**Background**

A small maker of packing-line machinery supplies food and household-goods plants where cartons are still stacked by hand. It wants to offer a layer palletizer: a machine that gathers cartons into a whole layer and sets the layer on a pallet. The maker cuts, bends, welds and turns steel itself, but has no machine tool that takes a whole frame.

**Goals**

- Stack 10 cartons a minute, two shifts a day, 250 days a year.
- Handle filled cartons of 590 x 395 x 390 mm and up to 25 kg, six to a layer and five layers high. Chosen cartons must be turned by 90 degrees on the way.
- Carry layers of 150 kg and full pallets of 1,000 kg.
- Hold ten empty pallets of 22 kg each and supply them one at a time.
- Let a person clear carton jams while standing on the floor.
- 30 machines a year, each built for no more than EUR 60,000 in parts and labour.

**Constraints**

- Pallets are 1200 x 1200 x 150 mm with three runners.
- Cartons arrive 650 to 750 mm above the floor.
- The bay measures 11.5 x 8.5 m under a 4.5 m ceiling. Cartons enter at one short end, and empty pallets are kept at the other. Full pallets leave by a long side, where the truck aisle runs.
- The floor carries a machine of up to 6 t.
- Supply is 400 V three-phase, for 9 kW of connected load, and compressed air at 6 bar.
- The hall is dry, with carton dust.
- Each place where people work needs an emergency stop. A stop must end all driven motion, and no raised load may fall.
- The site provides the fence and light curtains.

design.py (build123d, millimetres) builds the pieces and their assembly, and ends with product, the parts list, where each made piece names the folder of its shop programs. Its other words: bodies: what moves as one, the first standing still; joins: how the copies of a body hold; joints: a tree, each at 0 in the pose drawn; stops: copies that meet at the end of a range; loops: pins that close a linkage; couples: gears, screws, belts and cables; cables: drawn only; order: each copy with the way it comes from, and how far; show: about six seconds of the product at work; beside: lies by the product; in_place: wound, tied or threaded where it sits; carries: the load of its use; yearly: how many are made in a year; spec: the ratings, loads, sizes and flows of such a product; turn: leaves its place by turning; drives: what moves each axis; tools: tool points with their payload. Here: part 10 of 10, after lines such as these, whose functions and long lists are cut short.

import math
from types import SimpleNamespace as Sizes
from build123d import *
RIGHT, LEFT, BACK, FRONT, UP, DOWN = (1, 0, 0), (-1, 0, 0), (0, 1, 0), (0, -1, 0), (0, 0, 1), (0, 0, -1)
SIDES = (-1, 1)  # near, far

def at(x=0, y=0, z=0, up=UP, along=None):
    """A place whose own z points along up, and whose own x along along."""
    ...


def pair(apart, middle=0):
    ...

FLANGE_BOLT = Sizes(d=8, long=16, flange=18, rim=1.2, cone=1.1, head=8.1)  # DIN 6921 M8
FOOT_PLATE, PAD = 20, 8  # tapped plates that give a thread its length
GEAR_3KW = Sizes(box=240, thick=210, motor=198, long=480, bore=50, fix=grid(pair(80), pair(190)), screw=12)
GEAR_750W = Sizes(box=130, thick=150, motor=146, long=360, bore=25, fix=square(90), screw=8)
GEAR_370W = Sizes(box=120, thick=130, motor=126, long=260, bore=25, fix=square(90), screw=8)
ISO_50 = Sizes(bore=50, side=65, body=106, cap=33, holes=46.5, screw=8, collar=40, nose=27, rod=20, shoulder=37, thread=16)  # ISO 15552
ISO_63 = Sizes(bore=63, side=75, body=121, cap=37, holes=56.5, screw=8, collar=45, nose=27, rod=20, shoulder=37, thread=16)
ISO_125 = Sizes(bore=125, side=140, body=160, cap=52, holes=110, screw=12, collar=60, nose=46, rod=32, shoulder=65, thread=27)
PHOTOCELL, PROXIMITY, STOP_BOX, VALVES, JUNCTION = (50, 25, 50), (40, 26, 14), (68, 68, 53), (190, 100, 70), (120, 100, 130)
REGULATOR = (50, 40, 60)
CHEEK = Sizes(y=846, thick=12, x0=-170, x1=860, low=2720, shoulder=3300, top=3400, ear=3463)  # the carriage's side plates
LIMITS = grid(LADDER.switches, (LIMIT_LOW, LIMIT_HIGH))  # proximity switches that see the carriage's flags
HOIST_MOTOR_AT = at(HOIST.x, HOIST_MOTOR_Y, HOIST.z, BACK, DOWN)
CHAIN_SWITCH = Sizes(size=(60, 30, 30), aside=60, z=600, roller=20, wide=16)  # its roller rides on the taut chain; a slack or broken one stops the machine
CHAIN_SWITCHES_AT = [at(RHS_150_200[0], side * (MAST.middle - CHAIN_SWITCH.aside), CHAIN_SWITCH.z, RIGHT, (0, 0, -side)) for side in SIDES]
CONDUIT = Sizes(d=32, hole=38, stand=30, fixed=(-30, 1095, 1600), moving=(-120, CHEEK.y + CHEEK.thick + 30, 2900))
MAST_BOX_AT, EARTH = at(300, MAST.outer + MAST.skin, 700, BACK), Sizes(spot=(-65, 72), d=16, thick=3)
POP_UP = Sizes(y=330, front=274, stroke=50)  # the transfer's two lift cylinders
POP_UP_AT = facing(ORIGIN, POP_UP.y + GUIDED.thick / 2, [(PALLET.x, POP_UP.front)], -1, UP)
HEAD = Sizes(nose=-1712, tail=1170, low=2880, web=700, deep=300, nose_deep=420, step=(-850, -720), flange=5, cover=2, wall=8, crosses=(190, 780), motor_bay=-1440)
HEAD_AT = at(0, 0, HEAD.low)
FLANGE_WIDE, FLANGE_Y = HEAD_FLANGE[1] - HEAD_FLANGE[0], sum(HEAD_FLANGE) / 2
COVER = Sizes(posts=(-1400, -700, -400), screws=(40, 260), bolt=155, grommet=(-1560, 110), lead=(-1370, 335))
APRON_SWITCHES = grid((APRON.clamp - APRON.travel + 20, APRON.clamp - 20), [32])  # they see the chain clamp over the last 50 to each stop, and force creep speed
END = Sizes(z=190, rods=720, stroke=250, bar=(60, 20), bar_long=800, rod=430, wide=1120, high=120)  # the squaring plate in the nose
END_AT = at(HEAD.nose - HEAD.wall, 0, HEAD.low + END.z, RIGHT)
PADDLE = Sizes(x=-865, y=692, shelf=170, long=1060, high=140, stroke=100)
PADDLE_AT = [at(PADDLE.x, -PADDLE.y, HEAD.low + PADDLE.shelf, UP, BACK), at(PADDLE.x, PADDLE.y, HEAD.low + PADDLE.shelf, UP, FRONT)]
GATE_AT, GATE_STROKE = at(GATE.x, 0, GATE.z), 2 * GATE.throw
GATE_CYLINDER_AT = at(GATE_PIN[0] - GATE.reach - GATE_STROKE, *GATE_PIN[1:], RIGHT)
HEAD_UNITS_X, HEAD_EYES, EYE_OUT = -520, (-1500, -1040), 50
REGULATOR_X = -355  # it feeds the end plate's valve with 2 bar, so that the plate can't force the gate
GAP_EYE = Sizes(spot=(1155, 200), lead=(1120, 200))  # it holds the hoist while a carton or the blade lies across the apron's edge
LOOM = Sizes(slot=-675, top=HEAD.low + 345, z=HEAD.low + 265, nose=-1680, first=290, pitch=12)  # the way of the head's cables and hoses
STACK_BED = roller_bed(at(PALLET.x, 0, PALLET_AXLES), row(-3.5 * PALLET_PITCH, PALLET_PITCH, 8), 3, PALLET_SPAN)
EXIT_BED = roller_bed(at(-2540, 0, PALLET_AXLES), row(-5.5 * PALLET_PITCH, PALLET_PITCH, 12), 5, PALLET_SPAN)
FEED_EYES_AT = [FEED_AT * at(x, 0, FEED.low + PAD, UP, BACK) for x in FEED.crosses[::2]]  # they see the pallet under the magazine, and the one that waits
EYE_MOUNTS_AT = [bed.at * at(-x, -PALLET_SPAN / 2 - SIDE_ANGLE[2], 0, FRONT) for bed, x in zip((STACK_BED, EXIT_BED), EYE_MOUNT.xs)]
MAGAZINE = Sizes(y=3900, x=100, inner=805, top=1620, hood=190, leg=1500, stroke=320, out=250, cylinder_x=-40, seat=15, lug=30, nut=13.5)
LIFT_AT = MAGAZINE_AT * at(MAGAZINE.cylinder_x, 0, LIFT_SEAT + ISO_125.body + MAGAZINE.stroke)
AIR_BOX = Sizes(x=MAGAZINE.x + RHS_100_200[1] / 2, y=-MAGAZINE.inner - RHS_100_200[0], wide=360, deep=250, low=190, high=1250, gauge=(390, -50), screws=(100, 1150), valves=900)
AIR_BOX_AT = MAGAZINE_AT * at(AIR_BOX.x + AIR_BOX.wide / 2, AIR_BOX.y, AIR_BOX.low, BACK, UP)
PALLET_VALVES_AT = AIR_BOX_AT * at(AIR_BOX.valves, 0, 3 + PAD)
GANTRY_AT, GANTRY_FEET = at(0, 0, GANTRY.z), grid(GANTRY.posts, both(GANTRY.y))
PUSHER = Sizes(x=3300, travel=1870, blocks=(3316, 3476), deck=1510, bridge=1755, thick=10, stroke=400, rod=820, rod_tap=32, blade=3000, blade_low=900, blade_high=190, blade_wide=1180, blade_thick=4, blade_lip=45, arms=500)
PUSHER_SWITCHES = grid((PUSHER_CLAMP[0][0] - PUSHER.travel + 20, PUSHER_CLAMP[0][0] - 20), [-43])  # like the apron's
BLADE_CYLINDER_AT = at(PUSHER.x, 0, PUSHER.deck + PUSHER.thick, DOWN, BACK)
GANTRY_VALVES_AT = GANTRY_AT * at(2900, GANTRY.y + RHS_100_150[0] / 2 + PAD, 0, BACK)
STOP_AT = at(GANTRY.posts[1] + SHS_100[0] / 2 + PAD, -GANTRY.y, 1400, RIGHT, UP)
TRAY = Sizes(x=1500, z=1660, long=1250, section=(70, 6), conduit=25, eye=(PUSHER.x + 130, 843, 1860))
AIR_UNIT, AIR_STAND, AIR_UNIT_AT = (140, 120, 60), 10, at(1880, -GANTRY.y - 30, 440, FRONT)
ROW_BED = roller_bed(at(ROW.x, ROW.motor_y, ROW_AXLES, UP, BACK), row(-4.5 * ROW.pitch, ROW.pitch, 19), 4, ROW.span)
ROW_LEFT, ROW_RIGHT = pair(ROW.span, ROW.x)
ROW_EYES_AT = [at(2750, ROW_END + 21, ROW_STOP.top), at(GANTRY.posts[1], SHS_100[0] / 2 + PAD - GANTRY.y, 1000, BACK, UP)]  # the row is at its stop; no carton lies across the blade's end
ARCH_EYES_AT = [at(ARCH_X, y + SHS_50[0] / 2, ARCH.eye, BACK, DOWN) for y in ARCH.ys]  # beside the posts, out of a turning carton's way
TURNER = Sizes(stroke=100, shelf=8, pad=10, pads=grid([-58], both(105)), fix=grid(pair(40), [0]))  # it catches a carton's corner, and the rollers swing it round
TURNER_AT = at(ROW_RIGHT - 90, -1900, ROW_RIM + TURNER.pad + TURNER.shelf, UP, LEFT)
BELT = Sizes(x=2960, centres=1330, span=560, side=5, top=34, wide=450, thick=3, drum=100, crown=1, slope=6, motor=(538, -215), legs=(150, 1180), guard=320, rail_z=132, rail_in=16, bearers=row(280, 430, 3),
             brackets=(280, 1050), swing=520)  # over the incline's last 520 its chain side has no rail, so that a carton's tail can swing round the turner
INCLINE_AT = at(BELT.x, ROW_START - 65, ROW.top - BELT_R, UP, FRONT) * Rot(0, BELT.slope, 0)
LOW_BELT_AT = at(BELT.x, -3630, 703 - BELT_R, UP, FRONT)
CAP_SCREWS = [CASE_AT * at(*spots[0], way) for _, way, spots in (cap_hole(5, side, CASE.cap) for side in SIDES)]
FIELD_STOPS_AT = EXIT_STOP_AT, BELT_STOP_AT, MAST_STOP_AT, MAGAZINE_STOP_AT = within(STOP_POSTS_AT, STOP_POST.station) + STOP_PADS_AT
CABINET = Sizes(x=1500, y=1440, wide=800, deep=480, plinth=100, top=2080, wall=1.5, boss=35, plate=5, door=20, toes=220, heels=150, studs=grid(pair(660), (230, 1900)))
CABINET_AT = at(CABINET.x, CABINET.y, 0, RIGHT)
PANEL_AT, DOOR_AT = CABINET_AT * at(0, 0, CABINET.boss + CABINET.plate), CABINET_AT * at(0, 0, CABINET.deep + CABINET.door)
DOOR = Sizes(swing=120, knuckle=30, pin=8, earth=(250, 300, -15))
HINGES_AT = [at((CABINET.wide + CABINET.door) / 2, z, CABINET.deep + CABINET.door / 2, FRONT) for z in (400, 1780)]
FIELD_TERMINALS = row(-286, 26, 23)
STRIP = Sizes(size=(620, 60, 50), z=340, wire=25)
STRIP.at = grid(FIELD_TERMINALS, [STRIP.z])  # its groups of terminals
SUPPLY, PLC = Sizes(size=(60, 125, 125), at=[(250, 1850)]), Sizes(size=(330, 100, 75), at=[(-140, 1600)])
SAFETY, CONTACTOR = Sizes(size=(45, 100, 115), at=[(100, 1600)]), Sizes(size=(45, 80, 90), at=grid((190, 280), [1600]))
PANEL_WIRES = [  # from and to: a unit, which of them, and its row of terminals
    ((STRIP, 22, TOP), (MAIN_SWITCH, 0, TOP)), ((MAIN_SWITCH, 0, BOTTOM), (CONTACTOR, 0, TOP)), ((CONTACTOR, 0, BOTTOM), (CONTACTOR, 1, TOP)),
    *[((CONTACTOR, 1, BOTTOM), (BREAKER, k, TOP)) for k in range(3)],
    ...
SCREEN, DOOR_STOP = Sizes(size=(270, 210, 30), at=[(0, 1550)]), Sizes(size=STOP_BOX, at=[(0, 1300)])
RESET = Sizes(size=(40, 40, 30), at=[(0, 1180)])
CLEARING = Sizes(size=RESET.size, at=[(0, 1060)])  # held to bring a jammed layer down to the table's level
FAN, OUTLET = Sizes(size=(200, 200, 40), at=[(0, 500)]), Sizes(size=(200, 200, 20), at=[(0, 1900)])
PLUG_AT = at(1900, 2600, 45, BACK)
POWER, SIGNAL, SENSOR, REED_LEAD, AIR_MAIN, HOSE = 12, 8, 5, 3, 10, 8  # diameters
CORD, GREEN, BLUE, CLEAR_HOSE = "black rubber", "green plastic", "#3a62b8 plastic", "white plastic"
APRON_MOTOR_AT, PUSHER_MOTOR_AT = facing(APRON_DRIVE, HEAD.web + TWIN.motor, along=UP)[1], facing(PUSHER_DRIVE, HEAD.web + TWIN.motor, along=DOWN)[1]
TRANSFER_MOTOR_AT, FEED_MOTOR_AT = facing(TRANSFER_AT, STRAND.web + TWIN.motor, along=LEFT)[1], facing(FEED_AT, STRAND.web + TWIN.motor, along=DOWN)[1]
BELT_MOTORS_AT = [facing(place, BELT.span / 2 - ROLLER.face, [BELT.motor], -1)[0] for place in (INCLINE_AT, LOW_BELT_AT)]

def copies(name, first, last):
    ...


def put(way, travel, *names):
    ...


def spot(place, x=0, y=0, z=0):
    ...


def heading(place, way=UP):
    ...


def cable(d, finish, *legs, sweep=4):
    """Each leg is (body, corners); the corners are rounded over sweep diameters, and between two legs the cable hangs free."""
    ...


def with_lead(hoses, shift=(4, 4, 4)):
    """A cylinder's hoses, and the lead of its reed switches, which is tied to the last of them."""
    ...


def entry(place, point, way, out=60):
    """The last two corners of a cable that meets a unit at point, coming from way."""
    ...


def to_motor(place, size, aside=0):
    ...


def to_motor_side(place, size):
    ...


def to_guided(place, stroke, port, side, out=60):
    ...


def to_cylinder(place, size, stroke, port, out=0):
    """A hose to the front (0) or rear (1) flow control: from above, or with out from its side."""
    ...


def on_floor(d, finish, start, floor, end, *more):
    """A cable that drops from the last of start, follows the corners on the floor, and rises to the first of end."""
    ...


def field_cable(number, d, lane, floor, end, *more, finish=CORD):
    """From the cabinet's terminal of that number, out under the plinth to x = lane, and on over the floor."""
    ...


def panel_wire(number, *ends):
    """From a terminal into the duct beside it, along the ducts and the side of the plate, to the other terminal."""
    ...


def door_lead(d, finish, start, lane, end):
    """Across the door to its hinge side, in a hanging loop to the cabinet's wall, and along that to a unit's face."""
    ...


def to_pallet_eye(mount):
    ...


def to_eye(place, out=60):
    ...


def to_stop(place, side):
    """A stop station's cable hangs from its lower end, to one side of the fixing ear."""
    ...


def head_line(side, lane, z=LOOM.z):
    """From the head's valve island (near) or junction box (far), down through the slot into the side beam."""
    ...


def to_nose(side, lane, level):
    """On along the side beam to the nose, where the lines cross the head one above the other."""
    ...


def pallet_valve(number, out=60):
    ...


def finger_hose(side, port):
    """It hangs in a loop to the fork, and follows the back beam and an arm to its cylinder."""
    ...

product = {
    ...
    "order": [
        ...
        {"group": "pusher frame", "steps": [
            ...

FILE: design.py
            put(LEFT, 20, *copies("Tube plug 80", 11, 13)),
            put(BACK, 20, "Pusher rail bed-1"),
            put(BACK, 30, "Pusher rail-1"),
            put(FRONT, 20, "Pusher rail bed-2"),
            put(FRONT, 30, "Pusher rail-2"),
            put(BACK, 40, *copies("Cap screw M6x25", 61, 78)),
            put(FRONT, 40, *copies("Cap screw M6x25", 79, 96)),
            {"put": [*copies("Block 25", 13, 14)], "path": [[300, 0, 0], [0, 0, 200]]},
            {"put": [*copies("Block 25", 15, 16)], "path": [[140, 0, 0], [0, 0, 200]]},
            put(BACK, 50, *copies("Rail stop", 5, 6)),
            put(FRONT, 50, *copies("Rail stop", 7, 8)),
            put(BACK, 60, *copies("Bolt M12x40", 17, 18)),
            put(FRONT, 60, *copies("Bolt M12x40", 19, 20)),
            {"group": "pusher shaft", "steps": [
                put(UP, 50, "Wide shaft tube-2"),
                put(FRONT, 100, "Short stub-4"),
                put(BACK, 100, "Long stub-4"),
                put(RIGHT, 10, *copies("Key 8", 7, 8)),
                put(FRONT, 210, "Sprocket 08B-7"),
                put(BACK, 280, "Sprocket 08B-8"),
                put(LEFT, 20, *copies("Set screw M6x10", 10, 11)),
            ]},
            put(DOWN, 200, "@pusher shaft"),
            put(FRONT, 170, "Flange bearing-7", "Flange bearing ring-7"),
            put(BACK, 240, "Flange bearing-8", "Flange bearing ring-8"),
            put(FRONT, 30, *copies("Washer M12", 27, 28)),
            put(BACK, 30, *copies("Washer M12", 29, 30)),
            put(FRONT, 30, *copies("Nyloc nut M12", 23, 24)),
            put(BACK, 30, *copies("Nyloc nut M12", 25, 26)),
            put(LEFT, 20, *copies("Set screw M6x6", 12, 13)),
            put(RIGHT, 10, "Long key 8-4"),
            {"group": "pusher gearmotor", "steps": [
                put(BACK, 110, "Brake gearmotor-2", "Brake gearmotor output-2"),
                put(FRONT, 20, "Motor bracket-4"),
                put(FRONT, 40, "Torque bush-5"),
                put(FRONT, 40, *copies("Bolt M8x20", 35, 38)),
            ]},
            put(BACK, 200, "@pusher gearmotor"),
            put(BACK, 70, "Bolt M16x55-5"),
            put(LEFT, 20, "Set screw M6x6-14"),
            put(BACK, 20, "Idler 08B-11", "Idler 08B ring-11"),
            put(FRONT, 20, "Idler 08B-12", "Idler 08B ring-12"),
            put(BACK, 100, "Bolt M12x90-7"),
            put(FRONT, 100, "Bolt M12x90-8"),
            put(FRONT, 60, "Take up block-7"),
            put(BACK, 60, "Take up block-8"),
            put(LEFT, 60, *copies("Cap screw M10x40", 7, 8)),
            put(FRONT, 30, "Washer M12-31"),
            put(BACK, 30, "Washer M12-32"),
            put(FRONT, 30, "Nyloc nut M12-27"),
            put(BACK, 30, "Nyloc nut M12-28"),
            put(FRONT, 100, *copies("Proximity switch", 7, 8)),
            put(FRONT, 100, *copies("Cap screw M5x10", 41, 44)),
            put(BACK, 110, "Valve island-3"),
            put(FRONT, 100, "Air service unit-1"),
            put(RIGHT, 60, "Stop station-1", "Stop button-1"),
            put(BACK, 30, *copies("Cap screw M5x10", 45, 46)),
            put(FRONT, 30, *copies("Cap screw M5x10", 47, 48)),
            put(RIGHT, 30, *copies("Cap screw M5x10", 49, 50)),
            put(BACK, 60, "Side photocell-4"),
            put(BACK, 30, *copies("Cap screw M5x10", 57, 58)),
        ]},
        put(RIGHT, 600, "@pusher frame"),
        put(RIGHT, 40, *copies("Bolt M12x25", 49, 56)),
        # Row former and turner
        {"group": "row former", "steps": [
            put(UP, 90, *copies("Row cross", 1, 3)),
            put(RIGHT, 90, "Row chain side-1"),
            put(LEFT, 90, "Row table side-1"),
            put(RIGHT, 10, *copies("Cross cap", 9, 11)),
            put(DOWN, 110, "Drive hanger-3"),
            put(LEFT, 40, "Jack lug-7"),
            put(BACK, 20, *copies("Stop tab", 1, 2)),
            put(DOWN, 110, *copies("Row leg", 1, 6)),
            put(FRONT, 60, *copies("Row stretcher", 1, 3)),
            put(BACK, 100, *copies("Row tie", 1, 2)),
            put(LEFT, 10, "Row skirt-1"),
            put(UP, 110, *copies("Arch post", 1, 2)),
            put(UP, 110, "Arch beam-1"),
            put(LEFT, 20, "Gusset-5"),
            put(LEFT, 80, *copies("Arch rib", 1, 2)),
            put(UP, 20, *copies("Turner pad", 1, 2)),
            put(UP, 20, "Steering web-1"),
            put(LEFT, 110, "Steering rail-1"),
            put(DOWN, 30, *copies("Foot plate", 13, 18)),
            put(DOWN, 20, *copies("Lock nut M16", 19, 24)),
            put(DOWN, 110, *copies("Foot", 19, 24)),
            put(FRONT, 20, "Tube plug 50x100-3"),
            put(BACK, 20, "Tube plug 50x100-4"),
            {"group": "turner", "steps": [
                put(UP, 20, "Turner shelf-1"),
                put(UP, 90, "Guided cylinder-5", "Guided cylinder slide-5"),
                put(DOWN, 40, *copies("Bolt M8x20", 39, 42)),
                put(LEFT, 20, "Turner plate-1"),
                put(LEFT, 30, *copies("Sunk screw M8x20", 5, 6)),
            ]},
            put(UP, 100, "@turner"),
            put(UP, 30, *copies("Bolt M8x16", 1, 4)),
            put(LEFT, 80, "Bed gearmotor-3", "Bed gearmotor output-3"),
            put(RIGHT, 40, *copies("Bolt M8x20", 43, 46)),
            {"put": ["Lock nut M12-7"], "path": [[0, 0, 5], [-300, 0, 0]]},
            {"put": ["Bolt M12x65-11"], "path": [[0, 0, 50], [-300, 0, 0]]},
            put(RIGHT, 60, "Sprocket 10B-3"),
            put(FRONT, 20, "Set screw M6x10-12"),
            put(BACK, 3000, "Row roller-1", "Row roller axle-1"),
            put(BACK, 3000, "Row roller-2", "Row roller axle-2"),
            put(BACK, 3000, "Row roller-3", "Row roller axle-3"),
            put(BACK, 3000, "Row roller-4", "Row roller axle-4"),
            put(BACK, 3000, "Row roller-5", "Row roller axle-5"),
            put(BACK, 3000, "Row roller-6", "Row roller axle-6"),
            put(BACK, 3000, "Row roller-7", "Row roller axle-7"),
            put(BACK, 3000, "Row roller-8", "Row roller axle-8"),
            put(BACK, 3000, "Row roller-9", "Row roller axle-9"),
            put(BACK, 3000, "Row roller-10", "Row roller axle-10"),
            put(BACK, 3000, "Row roller-11", "Row roller axle-11"),
            put(BACK, 3000, "Row roller-12", "Row roller axle-12"),
            put(BACK, 3000, "Row roller-13", "Row roller axle-13"),
            put(BACK, 3000, "Row roller-14", "Row roller axle-14"),
            put(BACK, 3000, "Row roller-15", "Row roller axle-15"),
            put(BACK, 3000, "Row roller-16", "Row roller axle-16"),
            put(BACK, 3000, "Row roller-17", "Row roller axle-17"),
            put(BACK, 3000, "Row roller-18", "Row roller axle-18"),
            put(BACK, 3000, "Row roller-19", "Row roller axle-19"),
            put(RIGHT, 40, *copies("Bolt M12x25", 57, 75)),
            put(LEFT, 40, *copies("Bolt M12x25", 76, 94)),
            {"put": ["Row drive chain-1"], "in_place": "threaded"},
            {"put": [*copies("Row loop chain", 1, 17)], "in_place": "threaded"},
            put(RIGHT, 100, "Row guard-1"),
            put(FRONT, 20, *copies("Button screw M5x8", 23, 24)),
            put(BACK, 20, *copies("Button screw M5x8", 25, 26)),
            {"group": "row stop", "steps": [
                put(BACK, 20, "Row stop-1"),
                put(FRONT, 50, "Row filler-1"),
                put(BACK, 40, "Eye pad-3"),
            ]},
            put(BACK, 60, "@row stop"),
            put(BACK, 30, *copies("Bolt M8x16", 5, 8)),
            put(BACK, 60, *copies("Side photocell", 1, 2)),
            put(BACK, 30, *copies("Cap screw M5x10", 51, 54)),
            put(UP, 60, "Side photocell-3"),
            put(UP, 30, *copies("Cap screw M5x10", 55, 56)),
        ]},
        {"put": ["@row former"], "path": [[0, 0, 10], [0, -60, 0], [0, 0, 230], [0, -2000, 0]]},
        put(UP, 10, *copies("Washer M16", 7, 8)),
        put(UP, 60, *copies("Bolt M16x40", 9, 10)),
        # Pusher trolley
        {"group": "trolley", "steps": [
            put(UP, 20, "Trolley deck-1"),
            put(UP, 90, "Trolley beam-1"),
            put(FRONT, 20, "Trolley side-1"),
            put(BACK, 20, "Trolley side-2"),
            put(FRONT, 20, *copies("Striker", 5, 6)),
            put(BACK, 20, *copies("Striker", 7, 8)),
            put(UP, 20, "Trolley bridge-1"),
            put(UP, 110, "Conduit arm-1"),
            put(UP, 500, "Blade cylinder-1", "Blade cylinder rod-1"),
            put(DOWN, 40, *copies("Cap screw M8x20", 21, 24)),
            {"put": [*copies("Blade bush", 3, 4)], "path": [[0, 0, -145], [-200, 0, 0]]},
            put(DOWN, 40, *copies("Cap screw M8x25", 9, 16)),
            put(DOWN, 160, *copies("Blade bush", 1, 2)),
            put(DOWN, 40, *copies("Cap screw M8x25", 1, 8)),
            put(DOWN, 40, "Rod nut M16-2"),
            {"group": "blade", "steps": [
                put(DOWN, 30, "Blade yoke-1"),
                put(DOWN, 110, *copies("Blade arm", 1, 2)),
                put(LEFT, 20, "Pusher blade-1"),
            ]},
            put(DOWN, 100, "@blade"),
            put(UP, 850, *copies("Blade guide rod", 1, 2)),
            put(DOWN, 10, *copies("Washer M16", 9, 10)),
            put(DOWN, 60, *copies("Bolt M16x45", 5, 6)),
            {"put": [*copies("Bush bed", 1, 4)], "in_place": "poured"},
        ]},
        put(UP, 1000, "@trolley"),
        {"put": ["Chain clamp-3"], "path": [[0, -17, 0], [0, 0, -200]]},
        {"put": ["Chain clamp-4"], "path": [[0, 0, -45], [-200, 0, 0], [0, 0, -200]]},
        {"put": [*copies("Cap screw M6x16", 41, 52)], "path": [[0, 30, 0], [-500, 0, 0]]},
        {"put": [*copies("Cap screw M6x16", 53, 64)], "path": [[0, -30, 0], [-500, 0, 0]]},
        put(UP, 100, *copies("Chain guide", 3, 4)),
        put(BACK, 30, *copies("Cap screw M5x12", 19, 23)),
        put(FRONT, 30, *copies("Cap screw M5x12", 24, 28)),
        {"put": [*copies("Pusher chain", 1, 2)], "in_place": "threaded"},
        # The incline belt
        {"group": "incline belt", "steps": [
            put(UP, 50, *copies("Belt bearer", 1, 3)),
            put(LEFT, 20, "Belt drive side-1"),
            put(RIGHT, 20, "Belt plain side-1"),
            put(UP, 110, "Slider bed-1"),
            put(RIGHT, 90, "Upper case rim-1"),
            put(RIGHT, 90, "Lower case rim-1"),
            put(RIGHT, 90, "Belt motor hanger-1"),
            put(RIGHT, 40, "Jack lug-8"),
            put(LEFT, 30, "Take up lug-9"),
            put(RIGHT, 30, "Take up lug-10"),
            put(LEFT, 50, "Rail bracket-1", "Rail bracket-3"),
            put(RIGHT, 50, "Rail bracket-2", "Rail bracket-4"),
            put(RIGHT, 30, "Short belt rail-1"),
            put(LEFT, 30, "Belt rail-1"),
            put(LEFT, 60, "Incline head leg-1"),
            put(RIGHT, 60, "Incline head leg-2"),
            put(LEFT, 60, "Incline tail leg-1"),
            put(RIGHT, 60, "Incline tail leg-2"),
            put(FRONT, 50, *copies("Belt stretcher", 1, 2)),
            put(DOWN, 30, *copies("Foot plate", 19, 22)),
            put(DOWN, 20, *copies("Lock nut M16", 25, 28)),
            put(DOWN, 110, *copies("Foot", 25, 28)),
            put(UP, 20, *copies("Tube plug 50", 5, 8)),
            put(RIGHT, 80, "Belt gearmotor-1", "Belt gearmotor output-1"),
            put(LEFT, 40, *copies("Bolt M8x20", 47, 50)),
            put(heading(INCLINE_AT, LEFT), 20, "Lock nut M12-8"),
            put(heading(INCLINE_AT, LEFT), 80, "Bolt M12x65-12"),
            put(LEFT, 80, "Sprocket 10B-4"),
            {"put": ["Set screw M6x10-13"], "path": [heading(INCLINE_AT, (-30, 0, 0)), [-80, 0, 0]]},
            put((0.0, 0.99452, 0.10453), 120, "Head drum-1", "Head drum axle-1"),
            put((0.0, -0.99452, -0.10453), 120, "Tail drum-1", "Tail drum axle-1"),
            put(LEFT, 30, "Take up block-9"),
            put(RIGHT, 30, "Take up block-10"),
            put(LEFT, 50, "Bolt M12x25-95", "Bolt M12x40-21"),
            put(RIGHT, 50, "Bolt M12x25-96", "Bolt M12x40-22"),
            put(heading(INCLINE_AT, RIGHT), 60, *copies("Cap screw M10x40", 9, 10)),
            {"put": ["Belt chain-1"], "in_place": "threaded"},
            put(heading(INCLINE_AT, -Vector(BELT.motor[0], 0, BELT.motor[1]).normalized()), 150, "Sprocket cap-1"),
            put(heading(INCLINE_AT * CAP_SCREWS[0]), 20, "Button screw M5x8-27"),
            put(heading(INCLINE_AT * CAP_SCREWS[1]), 20, "Button screw M5x8-28"),
            {"put": ["Incline belt-1"], "in_place": "threaded"},
            put(LEFT, 10, "Belt guard-1"),
            put(LEFT, 20, *copies("Button screw M5x8", 29, 30)),
        ]},
        put(FRONT, 300, "@incline belt"),
        # The low belt
        {"group": "low belt", "steps": [
            put(UP, 50, *copies("Belt bearer", 4, 6)),
            put(LEFT, 20, "Belt drive side-2"),
            put(RIGHT, 20, "Belt plain side-2"),
            put(UP, 10, "Slider bed-2"),
            put(RIGHT, 90, "Upper case rim-2"),
            put(RIGHT, 90, "Lower case rim-2"),
            put(RIGHT, 90, "Belt motor hanger-2"),
            put(RIGHT, 40, "Jack lug-9"),
            put(LEFT, 30, "Take up lug-11"),
            put(RIGHT, 30, "Take up lug-12"),
            put(LEFT, 50, "Rail bracket-5", "Rail bracket-7"),
            put(RIGHT, 50, "Rail bracket-6", "Rail bracket-8"),
            put(RIGHT, 30, "Belt rail-2"),
            put(LEFT, 30, "Belt rail-3"),
            put(LEFT, 60, "Low belt leg-1"),
            put(RIGHT, 60, "Low belt leg-2"),
            put(LEFT, 60, "Low belt leg-3"),
            put(RIGHT, 60, "Low belt leg-4"),
            put(FRONT, 50, *copies("Belt stretcher", 3, 4)),
            put(RIGHT, 60, "Stop post-2"),
            put(DOWN, 30, *copies("Foot plate", 23, 26)),
            put(DOWN, 20, *copies("Lock nut M16", 29, 32)),
            put(DOWN, 110, *copies("Foot", 29, 32)),
            put(UP, 20, *copies("Tube plug 50", 9, 12)),
            put(RIGHT, 80, "Belt gearmotor-2", "Belt gearmotor output-2"),
            put(LEFT, 40, *copies("Bolt M8x20", 51, 54)),
            put(heading(LOW_BELT_AT, LEFT), 20, "Lock nut M12-9"),
            put(heading(LOW_BELT_AT, LEFT), 80, "Bolt M12x65-13"),
            put(LEFT, 80, "Sprocket 10B-5"),
            {"put": ["Set screw M6x10-14"], "path": [heading(LOW_BELT_AT, (-30, 0, 0)), [-80, 0, 0]]},
            put(BACK, 120, "Head drum-2", "Head drum axle-2"),
            put(FRONT, 120, "Tail drum-2", "Tail drum axle-2"),
            put(LEFT, 30, "Take up block-11"),
            put(RIGHT, 30, "Take up block-12"),
            put(LEFT, 50, "Bolt M12x25-97", "Bolt M12x40-23"),
            put(RIGHT, 50, "Bolt M12x25-98", "Bolt M12x40-24"),
            put(heading(LOW_BELT_AT, RIGHT), 60, *copies("Cap screw M10x40", 11, 12)),
            {"put": ["Belt chain-2"], "in_place": "threaded"},
            put(heading(LOW_BELT_AT, -Vector(BELT.motor[0], 0, BELT.motor[1]).normalized()), 150, "Sprocket cap-2"),
            put(heading(LOW_BELT_AT * CAP_SCREWS[0]), 20, "Button screw M5x8-31"),
            put(heading(LOW_BELT_AT * CAP_SCREWS[1]), 20, "Button screw M5x8-32"),
            {"put": ["Low belt-1"], "in_place": "threaded"},
            put(LEFT, 10, "Belt guard-2"),
            put(LEFT, 20, *copies("Button screw M5x8", 33, 34)),
        ]},
        put(FRONT, 300, "@low belt"),
        # Stop buttons
        put(UP, 20, *copies("Stop post plug", 1, 2)),
        put(LEFT, 60, "Stop station-2", "Stop button-2"),
        put(LEFT, 30, *copies("Cap screw M5x10", 59, 60)),
        put(RIGHT, 60, "Stop station-3", "Stop button-3"),
        put(RIGHT, 30, *copies("Cap screw M5x10", 61, 62)),
        put(RIGHT, 60, "Stop station-4", "Stop button-4"),
        put(RIGHT, 30, *copies("Cap screw M5x10", 63, 64)),
        put(BACK, 60, "Stop station-5", "Stop button-5"),
        put(BACK, 30, *copies("Cap screw M5x10", 65, 66)),
        # Control cabinet
        {"group": "cabinet", "steps": [
            put(UP, 110, "Cabinet-1"),
            put(UP, 30, "Cable gland strip-1"),
            {"group": "panel", "steps": [
                put(RIGHT, 20, "Mounting plate-1"),
                put(RIGHT, 70, *copies("Wiring duct", 1, 6)),
                put(RIGHT, 70, "Terminal strip-1"),
                put(RIGHT, 110, "Main switch-1"),
                put(RIGHT, 90, *copies("Circuit breaker", 1, 4)),
                put(RIGHT, 110, "Power supply-1"),
                put(RIGHT, 90, "Controller-1"),
                put(RIGHT, 110, "Safety relay-1"),
                put(RIGHT, 110, *copies("Contactor", 1, 2)),
                put(RIGHT, 110, "Hoist inverter-1"),
                put(RIGHT, 110, *copies("Inverter", 1, 9)),
                put(RIGHT, 90, "Brake relays-1"),
                put(RIGHT, 80, "Braking resistor-1"),
                put(RIGHT, 30, *copies("Cap screw M5x10", 67, 124)),
            ]},
            put(RIGHT, 600, "@panel"),
            put(RIGHT, 500, *copies("Flange bolt M8x16", 1, 4)),
            {"group": "door", "steps": [
                put(RIGHT, 50, "Cabinet door-1"),
                put(RIGHT, 40, "Touch screen-1"),
                put(RIGHT, 60, "Stop station-6", "Stop button-6"),
                put(RIGHT, 50, "Reset button-1"),
                put(RIGHT, 50, "Clearing button-1"),
                put(RIGHT, 60, "Isolator handle-1"),
                put(RIGHT, 50, "Filter fan-1"),
                put(RIGHT, 30, "Outlet filter-1"),
                put(RIGHT, 30, *copies("Cap screw M5x10", 125, 138)),
            ]},
            {"put": ["@door"], "turn": {"at": spot(CABINET_AT * HINGES_AT[0]), "axis": list(UP), "angle": 90}, "from": list(UP), "travel": 50},
        ]},
        put(BACK, 300, "@cabinet"),
        put(UP, 100, "Mains plug-1"),
        # Pallets and cartons
        put(UP, 200, "Pallet-1"),
        {"put": ["Pallet-2"], "path": [[0, 0, 60], [-1600, 0, 0]]},
        put(RIGHT, 1400, *copies("Carton", 1, 6)),
        put(UP, 200, "Carton-7"),
        put(UP, 100, "Carton-8"),
        put(UP, 100, "Carton-9"),
        put(UP, 100, "Carton-10"),
        put(UP, 100, "Carton-11"),
        put(UP, 100, "Carton-12"),
        put(UP, 100, "Carton-13"),
        put(UP, 100, "Carton-14"),
        put(UP, 100, "Carton-15"),
        put(UP, 100, "Carton-16"),
        put(UP, 100, "Carton-17"),
        put(UP, 100, "Carton-18"),
        put(UP, 100, "Carton-19"),
        put(UP, 100, "Carton-20"),
        put(UP, 100, "Carton-21"),
        put(UP, 100, "Carton-22"),
    ],
    # Supply rails
    #   400 V 3N~ 32 A from the plug, through the main switch, two contactors in series and three 16 A breakers, to ten inverters (8.2 kW of motors, 21 A) and the brake rectifiers.
    #   24 V 10 A from the power supply, which has the fourth breaker: controller, screen, safety relay, contactor coils, brake relays, fan, valves and sensors (6 A).
    #   Air at 6 bar from the red hose, through the service unit and its dump valve, to three valve islands.
    # Terminal: load, driver, cable
    #   0 row motor 0.75 kW, 1 incline and 2 low belt motors 0.37 kW: an inverter each, 4 x 1.5 screened
    #   3 and 4: controller inputs, 3 x 0.34;  5 the five stop buttons in the field, in series: both channels of the safety relay, 4 x 0.5;  6 dump valve: safety relay, 2 x 0.75
    #   7 pusher motor 0.75 kW and brake: inverter and brake relay, 4 x 1.5 + 2 x 0.75;  8 its encoder: that inverter;  9 pusher valves: fieldbus with 24 V
    #   10 stack and 11 exit motors 0.75 kW, 12 transfer motor 0.37 kW: an inverter each;  13: controller inputs
    #   14 hoist motor 3 kW and brake: hoist inverter with its resistor, and brake relay, 4 x 2.5 + 2 x 0.75;  15 its encoder: that inverter's card
    #   16 apron motor 0.75 kW and brake, 17 its encoder, 18 fieldbus for the head's valves and sensors: by the mast's box and the conduit;
    #      further cores of 18 take the hoist's slow-down switches to its inverter, and its last limits and chain switches to the safety relay
    #   19 pallet valves: fieldbus with 24 V;  20 feed motor 0.37 kW: inverter;  21 earth of the portal, 1 x 10;  22 mains, 5 x 6
    # Any stop button, last limit or chain switch drops the safety relay: both contactors open, the three brakes close and the air is dumped; blade, gate, fork and chain transfer hang on their load-holding valves.
    # The relay tells the controller, which ends the cycle and clears its outputs; power returns only with the reset button, and motion only with a new start on the screen.
    # The controller holds the hoist still while any of the four pallet motors runs.
    # While the clearing button is held, it opens gate and plates, draws the apron back and lowers the head to the table's level, all at creep speed.
    "cables": [
        field_cable(0, POWER, 1640, [(1640, 560), (2700, 560), (2990, 200), (2990, -720)], to_motor(ROW_BED.motor, GEAR_750W)),
        field_cable(1, POWER, 1670, [(1670, 400), (2580, -300), (2550, -1900), (2880, -2350)], to_motor(BELT_MOTORS_AT[0], GEAR_370W)),
        field_cable(2, POWER, 1700, [(1700, 300), (2540, -340), (2520, -1950), (2830, -2370), (2740, -3300)], to_motor(BELT_MOTORS_AT[1], GEAR_370W)),
        *[field_cable(3 + k, SENSOR, 1730 + 20 * k, [(1730 + 20 * k, -500), (2230, -1100)], to_eye(place)) for k, place in enumerate(ARCH_EYES_AT)],
        field_cable(5, SIGNAL, 1770, [(1770, 640), (3530, 640)], to_stop(STOP_AT, -1)),
        on_floor(SIGNAL, CORD, to_stop(STOP_AT, 1), [(3420, -1100), (3420, -4400)], to_stop(BELT_STOP_AT, -1)),
        on_floor(SIGNAL, CORD, to_stop(BELT_STOP_AT, 1), [(3400, -4450), (3400, -1000), (3000, -980), (2200, -980), (1100, -900)], to_stop(MAST_STOP_AT, 1)),
        on_floor(SIGNAL, CORD, to_stop(MAST_STOP_AT, -1), [(500, -600), (-3400, -600)], to_stop(EXIT_STOP_AT, -1)),
        on_floor(SIGNAL, CORD, to_stop(EXIT_STOP_AT, 1), [(-3400, -520), (-1000, -520), (-1000, 4900)], to_stop(MAGAZINE_STOP_AT, -1)),
        field_cable(6, SENSOR, 1790, [(1790, -500)], entry(AIR_UNIT_AT, (-60, -AIR_UNIT[1] / 2, 30), FRONT)),
        field_cable(7, POWER, 1900, [(1900, 940), (3300, 940)], to_motor(PUSHER_MOTOR_AT, GEAR_750W)),
        field_cable(8, SIGNAL, 1920, [(1920, 960), (3320, 960)], to_motor(PUSHER_MOTOR_AT, GEAR_750W, 25)),
        field_cable(9, SIGNAL, 1880, [(1880, 920), (2700, 920)], entry(GANTRY_VALVES_AT, (-70, VALVES[1] / 2, 35), BACK)),
        field_cable(10, POWER, 1300, [(1300, -300)], to_motor(STACK_BED.motor, GEAR_750W)[1:]),
        field_cable(11, POWER, 1270, [(1270, -200), (-1300, -400), (-1700, -790), (-1900, -500), (-2190, -280)], to_motor(EXIT_BED.motor, GEAR_750W)[1:]),
        field_cable(12, POWER, 1240, [(1240, 0)], [(-270, 0, 70)], ("transfer", [(-265, 100, 268), *to_motor_side(TRANSFER_MOTOR_AT, GEAR_370W)])),
        field_cable(13, SENSOR, 1210, [(1210, -700), (-300, -850)], to_pallet_eye(EYE_MOUNTS_AT[0])),
        field_cable(13, SENSOR, 1190, [(1190, -560), (-3300, -560)], to_pallet_eye(EYE_MOUNTS_AT[1])),
        field_cable(14, POWER, 700, [], to_motor(HOIST_MOTOR_AT, GEAR_3KW, -25)),
        field_cable(15, SIGNAL, 680, [], to_motor(HOIST_MOTOR_AT, GEAR_3KW)),
        *[field_cable(16 + k, d, 660 - 20 * k, [], entry(MAST_BOX_AT, (-20 * k, JUNCTION[1] / 2, 100), BACK)) for k, d in enumerate((POWER, SIGNAL, SIGNAL))],
        field_cable(19, SIGNAL, 660, [(660, 2700)], pallet_valve(5)[::-1]),
        field_cable(20, POWER, 700, [(700, 4960)], to_motor_side(FEED_MOTOR_AT, GEAR_370W)),
        field_cable(21, SENSOR, 580, [], [spot(MAST_BOX_AT, EARTH.spot[0], EARTH.spot[1] + EARTH.d / 2, PAD + SENSOR / 2)], finish=GREEN),
        cable(18, CORD, ("frame", [spot(PANEL_AT, FIELD_TERMINALS[22], z, out) for z, out in ((STRIP.z - STRIP.size[1] / 2, STRIP.wire), (9, STRIP.wire), (9, 300))]
                         + [(1900, 2300, 9), spot(PLUG_AT, z=-100), spot(PLUG_AT)])),
        # In the cabinet: the wires run in the ducts; the door's leads and the earth wires hang free
        *[panel_wire(number, *ends) for number, ends in enumerate(PANEL_WIRES)],
        *[door_lead(SIGNAL, CORD, (*start.at[0], 0), lane, (*unit.at[0], unit.size[2])) for lane, (start, unit) in enumerate(((SCREEN, PLC), (DOOR_STOP, SAFETY), (FAN, SUPPLY), (RESET, SAFETY), (CLEARING, PLC)))],
        door_lead(SENSOR, GREEN, DOOR.earth, 0, (247, STRIP.z, STRIP.size[2])),
        cable(SENSOR, GREEN, ("frame", entry(PANEL_AT, (300, STRIP.z, STRIP.size[2]), UP)[::-1] + entry(PANEL_AT, (*CABINET.studs[2], FLANGE_BOLT.head), UP))),
        # Hoist limits and chain switches, and the conduit that takes power, brake, encoder, fieldbus and air to the head
        *[on_floor(SENSOR, CORD, [spot(MAST_BOX_AT, 10 + 12 * k, JUNCTION[1] / 2, 40)], [], [(550 + 12 * k, 919, z - 50 - 8 * k), (x, 919, z - 50 - 8 * k), (x, 919, z - PROXIMITY[1] / 2)]) for k, (x, z) in enumerate(LIMITS)],
        *[on_floor(SENSOR, CORD, [spot(MAST_BOX_AT, 10 * side - 30, JUNCTION[1] / 2, 40)], [(240 + 10 * side, side * 800)], [(x, side * 880, 200), (x, y, 200), (x, y, z)])
          for side, place in zip(SIDES, CHAIN_SWITCHES_AT) for x, y, z in [spot(place, side * CHAIN_SWITCH.size[0] / 2, 0, 20)]],
        cable(CONDUIT.d, CORD, ("frame", [*entry(MAST_BOX_AT, (0, -JUNCTION[1] / 2, 30), FRONT, 1350)[::-1], (-30, 1171, 2100), (*CONDUIT.fixed[:2], 1780), CONDUIT.fixed]),
              ("hoist", [CONDUIT.moving, (*CONDUIT.moving[:2], 3450), (HEAD_UNITS_X, FLANGE_Y, 3450), (HEAD_UNITS_X, FLANGE_Y, HEAD.low + HEAD.deep + JUNCTION[2])])),
        # In the head: apron motor, encoder and switches; air and fieldbus across to the valves; two hoses to each cylinder
        cable(POWER, CORD, ("hoist", [*head_line(1, 6.5), *to_motor(APRON_MOTOR_AT, GEAR_750W, -30)])),
        cable(SIGNAL, CORD, ("hoist", [*head_line(1, 8), *to_motor(APRON_MOTOR_AT, GEAR_750W, -10)])),
        *[cable(SENSOR, CORD, ("hoist", [*head_line(1, k, HEAD.low + z), (x, HEAD.web + 35, HEAD.low + z), (x, HEAD.web, HEAD.low + z)])) for k, (x, z) in enumerate(APRON_SWITCHES)],
        cable(AIR_MAIN, BLUE, ("hoist", to_nose(1, 3.5, 4) + to_nose(-1, 5, 4)[::-1])),
        cable(SIGNAL, CORD, ("hoist", to_nose(1, 5, 5) + to_nose(-1, 6, 5)[::-1])),
        *[cable(HOSE, BLUE, ("hoist", [(x, y, LOOM.top) for x in (HEAD_UNITS_X + VALVES[0] / 2, REGULATOR_X - REGULATOR[0] / 2)])) for y in pair(20, -FLANGE_Y)],
        cable(SENSOR, CORD, ("hoist", head_line(1, 2, HEAD.low + GAP_EYE.lead[1]) + [spot(HEAD_AT, x, HEAD.web + y, GAP_EYE.lead[1])
                                                                                  for x, y in ((GAP_EYE.lead[0], 50), (GAP_EYE.lead[0], -25), (GAP_EYE.spot[0] - PHOTOCELL[1] / 2, -25))])),
        cable(SENSOR, CORD, ("hoist", [*head_line(-1, 7, HEAD.low + 60), (HEAD_EYES[1], -FLANGE_Y - EYE_OUT, HEAD.low + 60), (HEAD_EYES[1], -FLANGE_Y - EYE_OUT, HEAD.low)])),
        cable(SENSOR, CORD, ("hoist", head_line(-1, 9) + [spot(HEAD_AT, x, -CHEEK.y - out, z) for (x, z), out in (((-1000, 265), -26), (COVER.lead, -26), (COVER.lead, 25), ((-1350, 260), 25), ((-1410, 160), 30),
                                                                                                               (COVER.grommet, 30), (COVER.grommet, -25), ((HEAD_EYES[0], 50), -19), ((HEAD_EYES[0], 0), -19))])),
        *with_lead([cable(HOSE, CLEAR_HOSE, ("hoist", [*to_nose(-1, 1 + k, k), (LOOM.nose, 0, HEAD.low + LOOM.first + LOOM.pitch * k), *to_cylinder(END_AT, ISO_50, END.stroke, k)])) for k in (0, 1)]),
        *with_lead([cable(HOSE, CLEAR_HOSE, ("hoist", [*head_line(-1, 8 * k, LOOM.z - 24), *to_guided(PADDLE_AT[0], PADDLE.stroke, k, -1)])) for k in (0, 1)]),
        *with_lead([cable(HOSE, CLEAR_HOSE, ("hoist", [*to_nose(-1, 3 + k, 2 + k), *to_nose(1, 0, 2 + k)[:-3:-1], *to_guided(PADDLE_AT[1], PADDLE.stroke, k, -1, 150)])) for k in (0, 1)]),
        *with_lead([cable(HOSE, CLEAR_HOSE, ("hoist", [(HEAD_UNITS_X + 70 - 112 * k, -FLANGE_Y - out, LOOM.top + 45 + LOOM.pitch * k) for out in (42, 60)]),
                          ("gate barrel", to_cylinder(GATE_CYLINDER_AT, ISO_63, GATE_STROKE, k))) for k in (0, 1)]),
        # Pusher: switches, the conduit to the trolley, and the blade cylinder's hoses
        *[cable(SENSOR, CORD, ("frame", [*[spot(GANTRY_AT, u, HEAD.web - 7, v) for u, v in ((x, z - PROXIMITY[1] / 2), (x, -82), (end[0][0] + 60 * side, -82), (end[0][0], -110))], *end]))
          for side, (x, z) in zip(SIDES, PUSHER_SWITCHES) for end in [entry(GANTRY_VALVES_AT, (10 * side, VALVES[1] / 2, 15), BACK)]],
        on_floor(SENSOR, CORD, to_eye(ROW_EYES_AT[0], 40)[::-1], [], entry(GANTRY_VALVES_AT, (-25, VALVES[1] / 2, 55), BACK)),
        on_floor(SENSOR, CORD, to_eye(ROW_EYES_AT[1], 70)[::-1], [(3520, 600), (3000, 660)], entry(GANTRY_VALVES_AT, (25, VALVES[1] / 2, 55), BACK)),
        cable(TRAY.conduit, CORD, ("frame", entry(GANTRY_VALVES_AT, (-VALVES[0] / 2, 5, 27), LEFT, 415)[::-1]), ("pusher", entry(at(*TRAY.eye), (15, 0, 0), LEFT, 100))),
        *with_lead([cable(HOSE, BLUE, ("pusher", [spot(at(*TRAY.eye), x, y, 10 * k - 5) for x, y in ((15, 0), (60, 0), (60, -500))] + to_cylinder(BLADE_CYLINDER_AT, ISO_50, PUSHER.stroke, k, 100))) for k in (0, 1)]),
        *[on_floor(SENSOR, CORD, to_eye(place)[::-1], [(300 + 15 * k, 3300 - 500 * k)], entry(PALLET_VALVES_AT, (-VALVES[0] / 2, 20 * k - 10, 12), LEFT)) for k, place in enumerate(FEED_EYES_AT)],
        # Air: the supply hose, the mains to the three valve islands, and the hoses to turner, transfer, dispenser and gauge
        cable(14, "#dc8486 plastic", ("frame", [(x, y, 7) for x, y in ((3500, -3950), (2840, -4150), (2480, -4060), (2190, -2950), (1920, -2050), (2070, -1250))]
                                      + entry(AIR_UNIT_AT, (AIR_UNIT[0] / 2, 0, 40), RIGHT, 80)), sweep=20),
        on_floor(AIR_MAIN, BLUE, [spot(AIR_UNIT_AT, 40, -AIR_UNIT[1] / 2, 45)], [(2100, -500), (2700, 600)], entry(GANTRY_VALVES_AT, (-40, VALVES[1] / 2, 35), BACK)),
        on_floor(AIR_MAIN, BLUE, [spot(AIR_UNIT_AT, -40, -AIR_UNIT[1] / 2, 45)], [(1650, -550), (600, 600), (600, 1200)], entry(MAST_BOX_AT, (25, JUNCTION[1] / 2, 100), BACK)),
        on_floor(AIR_MAIN, BLUE, [spot(AIR_UNIT_AT, -58, -AIR_UNIT[1] / 2, 48)], [(1670, -550), (630, 600), (630, 2700)], pallet_valve(4)[::-1]),
        *with_lead([on_floor(HOSE, BLUE, [spot(GANTRY_VALVES_AT, 40 + 20 * k, VALVES[1] / 2, 35)], [(3080 + 20 * k, 500), (3080 + 20 * k, -1400)], [(ROW_RIGHT + 120, *end[0][1:]), *end])
                    for k in (0, 1) for end in [to_guided(TURNER_AT, TURNER.stroke, k, -1, 130 - 20 * k)]]),
        *with_lead([on_floor(HOSE, BLUE, pallet_valve(2 * n + k), [(340 + 16 * (2 * n + k), 600)], to_guided(POP_UP_AT[n], POP_UP.stroke, k, -side, 80 - 20 * k)) for n, side in enumerate(SIDES) for k in (0, 1)]),
        *with_lead([cable(HOSE, BLUE, ("frame", [*start[:1], (*start[0][:2], end[0][2]), (start[0][0], *end[0][1:]), end[1]]))
                    for k in (0, 1) for start, end in [(pallet_valve(6 + k), to_cylinder(LIFT_AT, ISO_125, MAGAZINE.stroke, k, 60))]]),
        *[line for side in SIDES for line in with_lead([finger_hose(side, k) for k in (0, 1)])],
        cable(HOSE, BLUE, ("frame", [*entry(PALLET_VALVES_AT, (-60, -VALVES[1] / 2, 50), FRONT)[::-1], *entry(AIR_BOX_AT, (*AIR_BOX.gauge, 15), UP, 46)])),
    ],
    "carries": [{"on": ["Apron deck-1"], "newtons": 1500}, {"on": copies("Pallet roller", 1, 8), "newtons": 10000}],  # a layer, and a full pallet
    "beside": copies("Carton", 8, 22),
    "spec": {"grams": 5000000, "volts": 400, "watts": 9000},
}
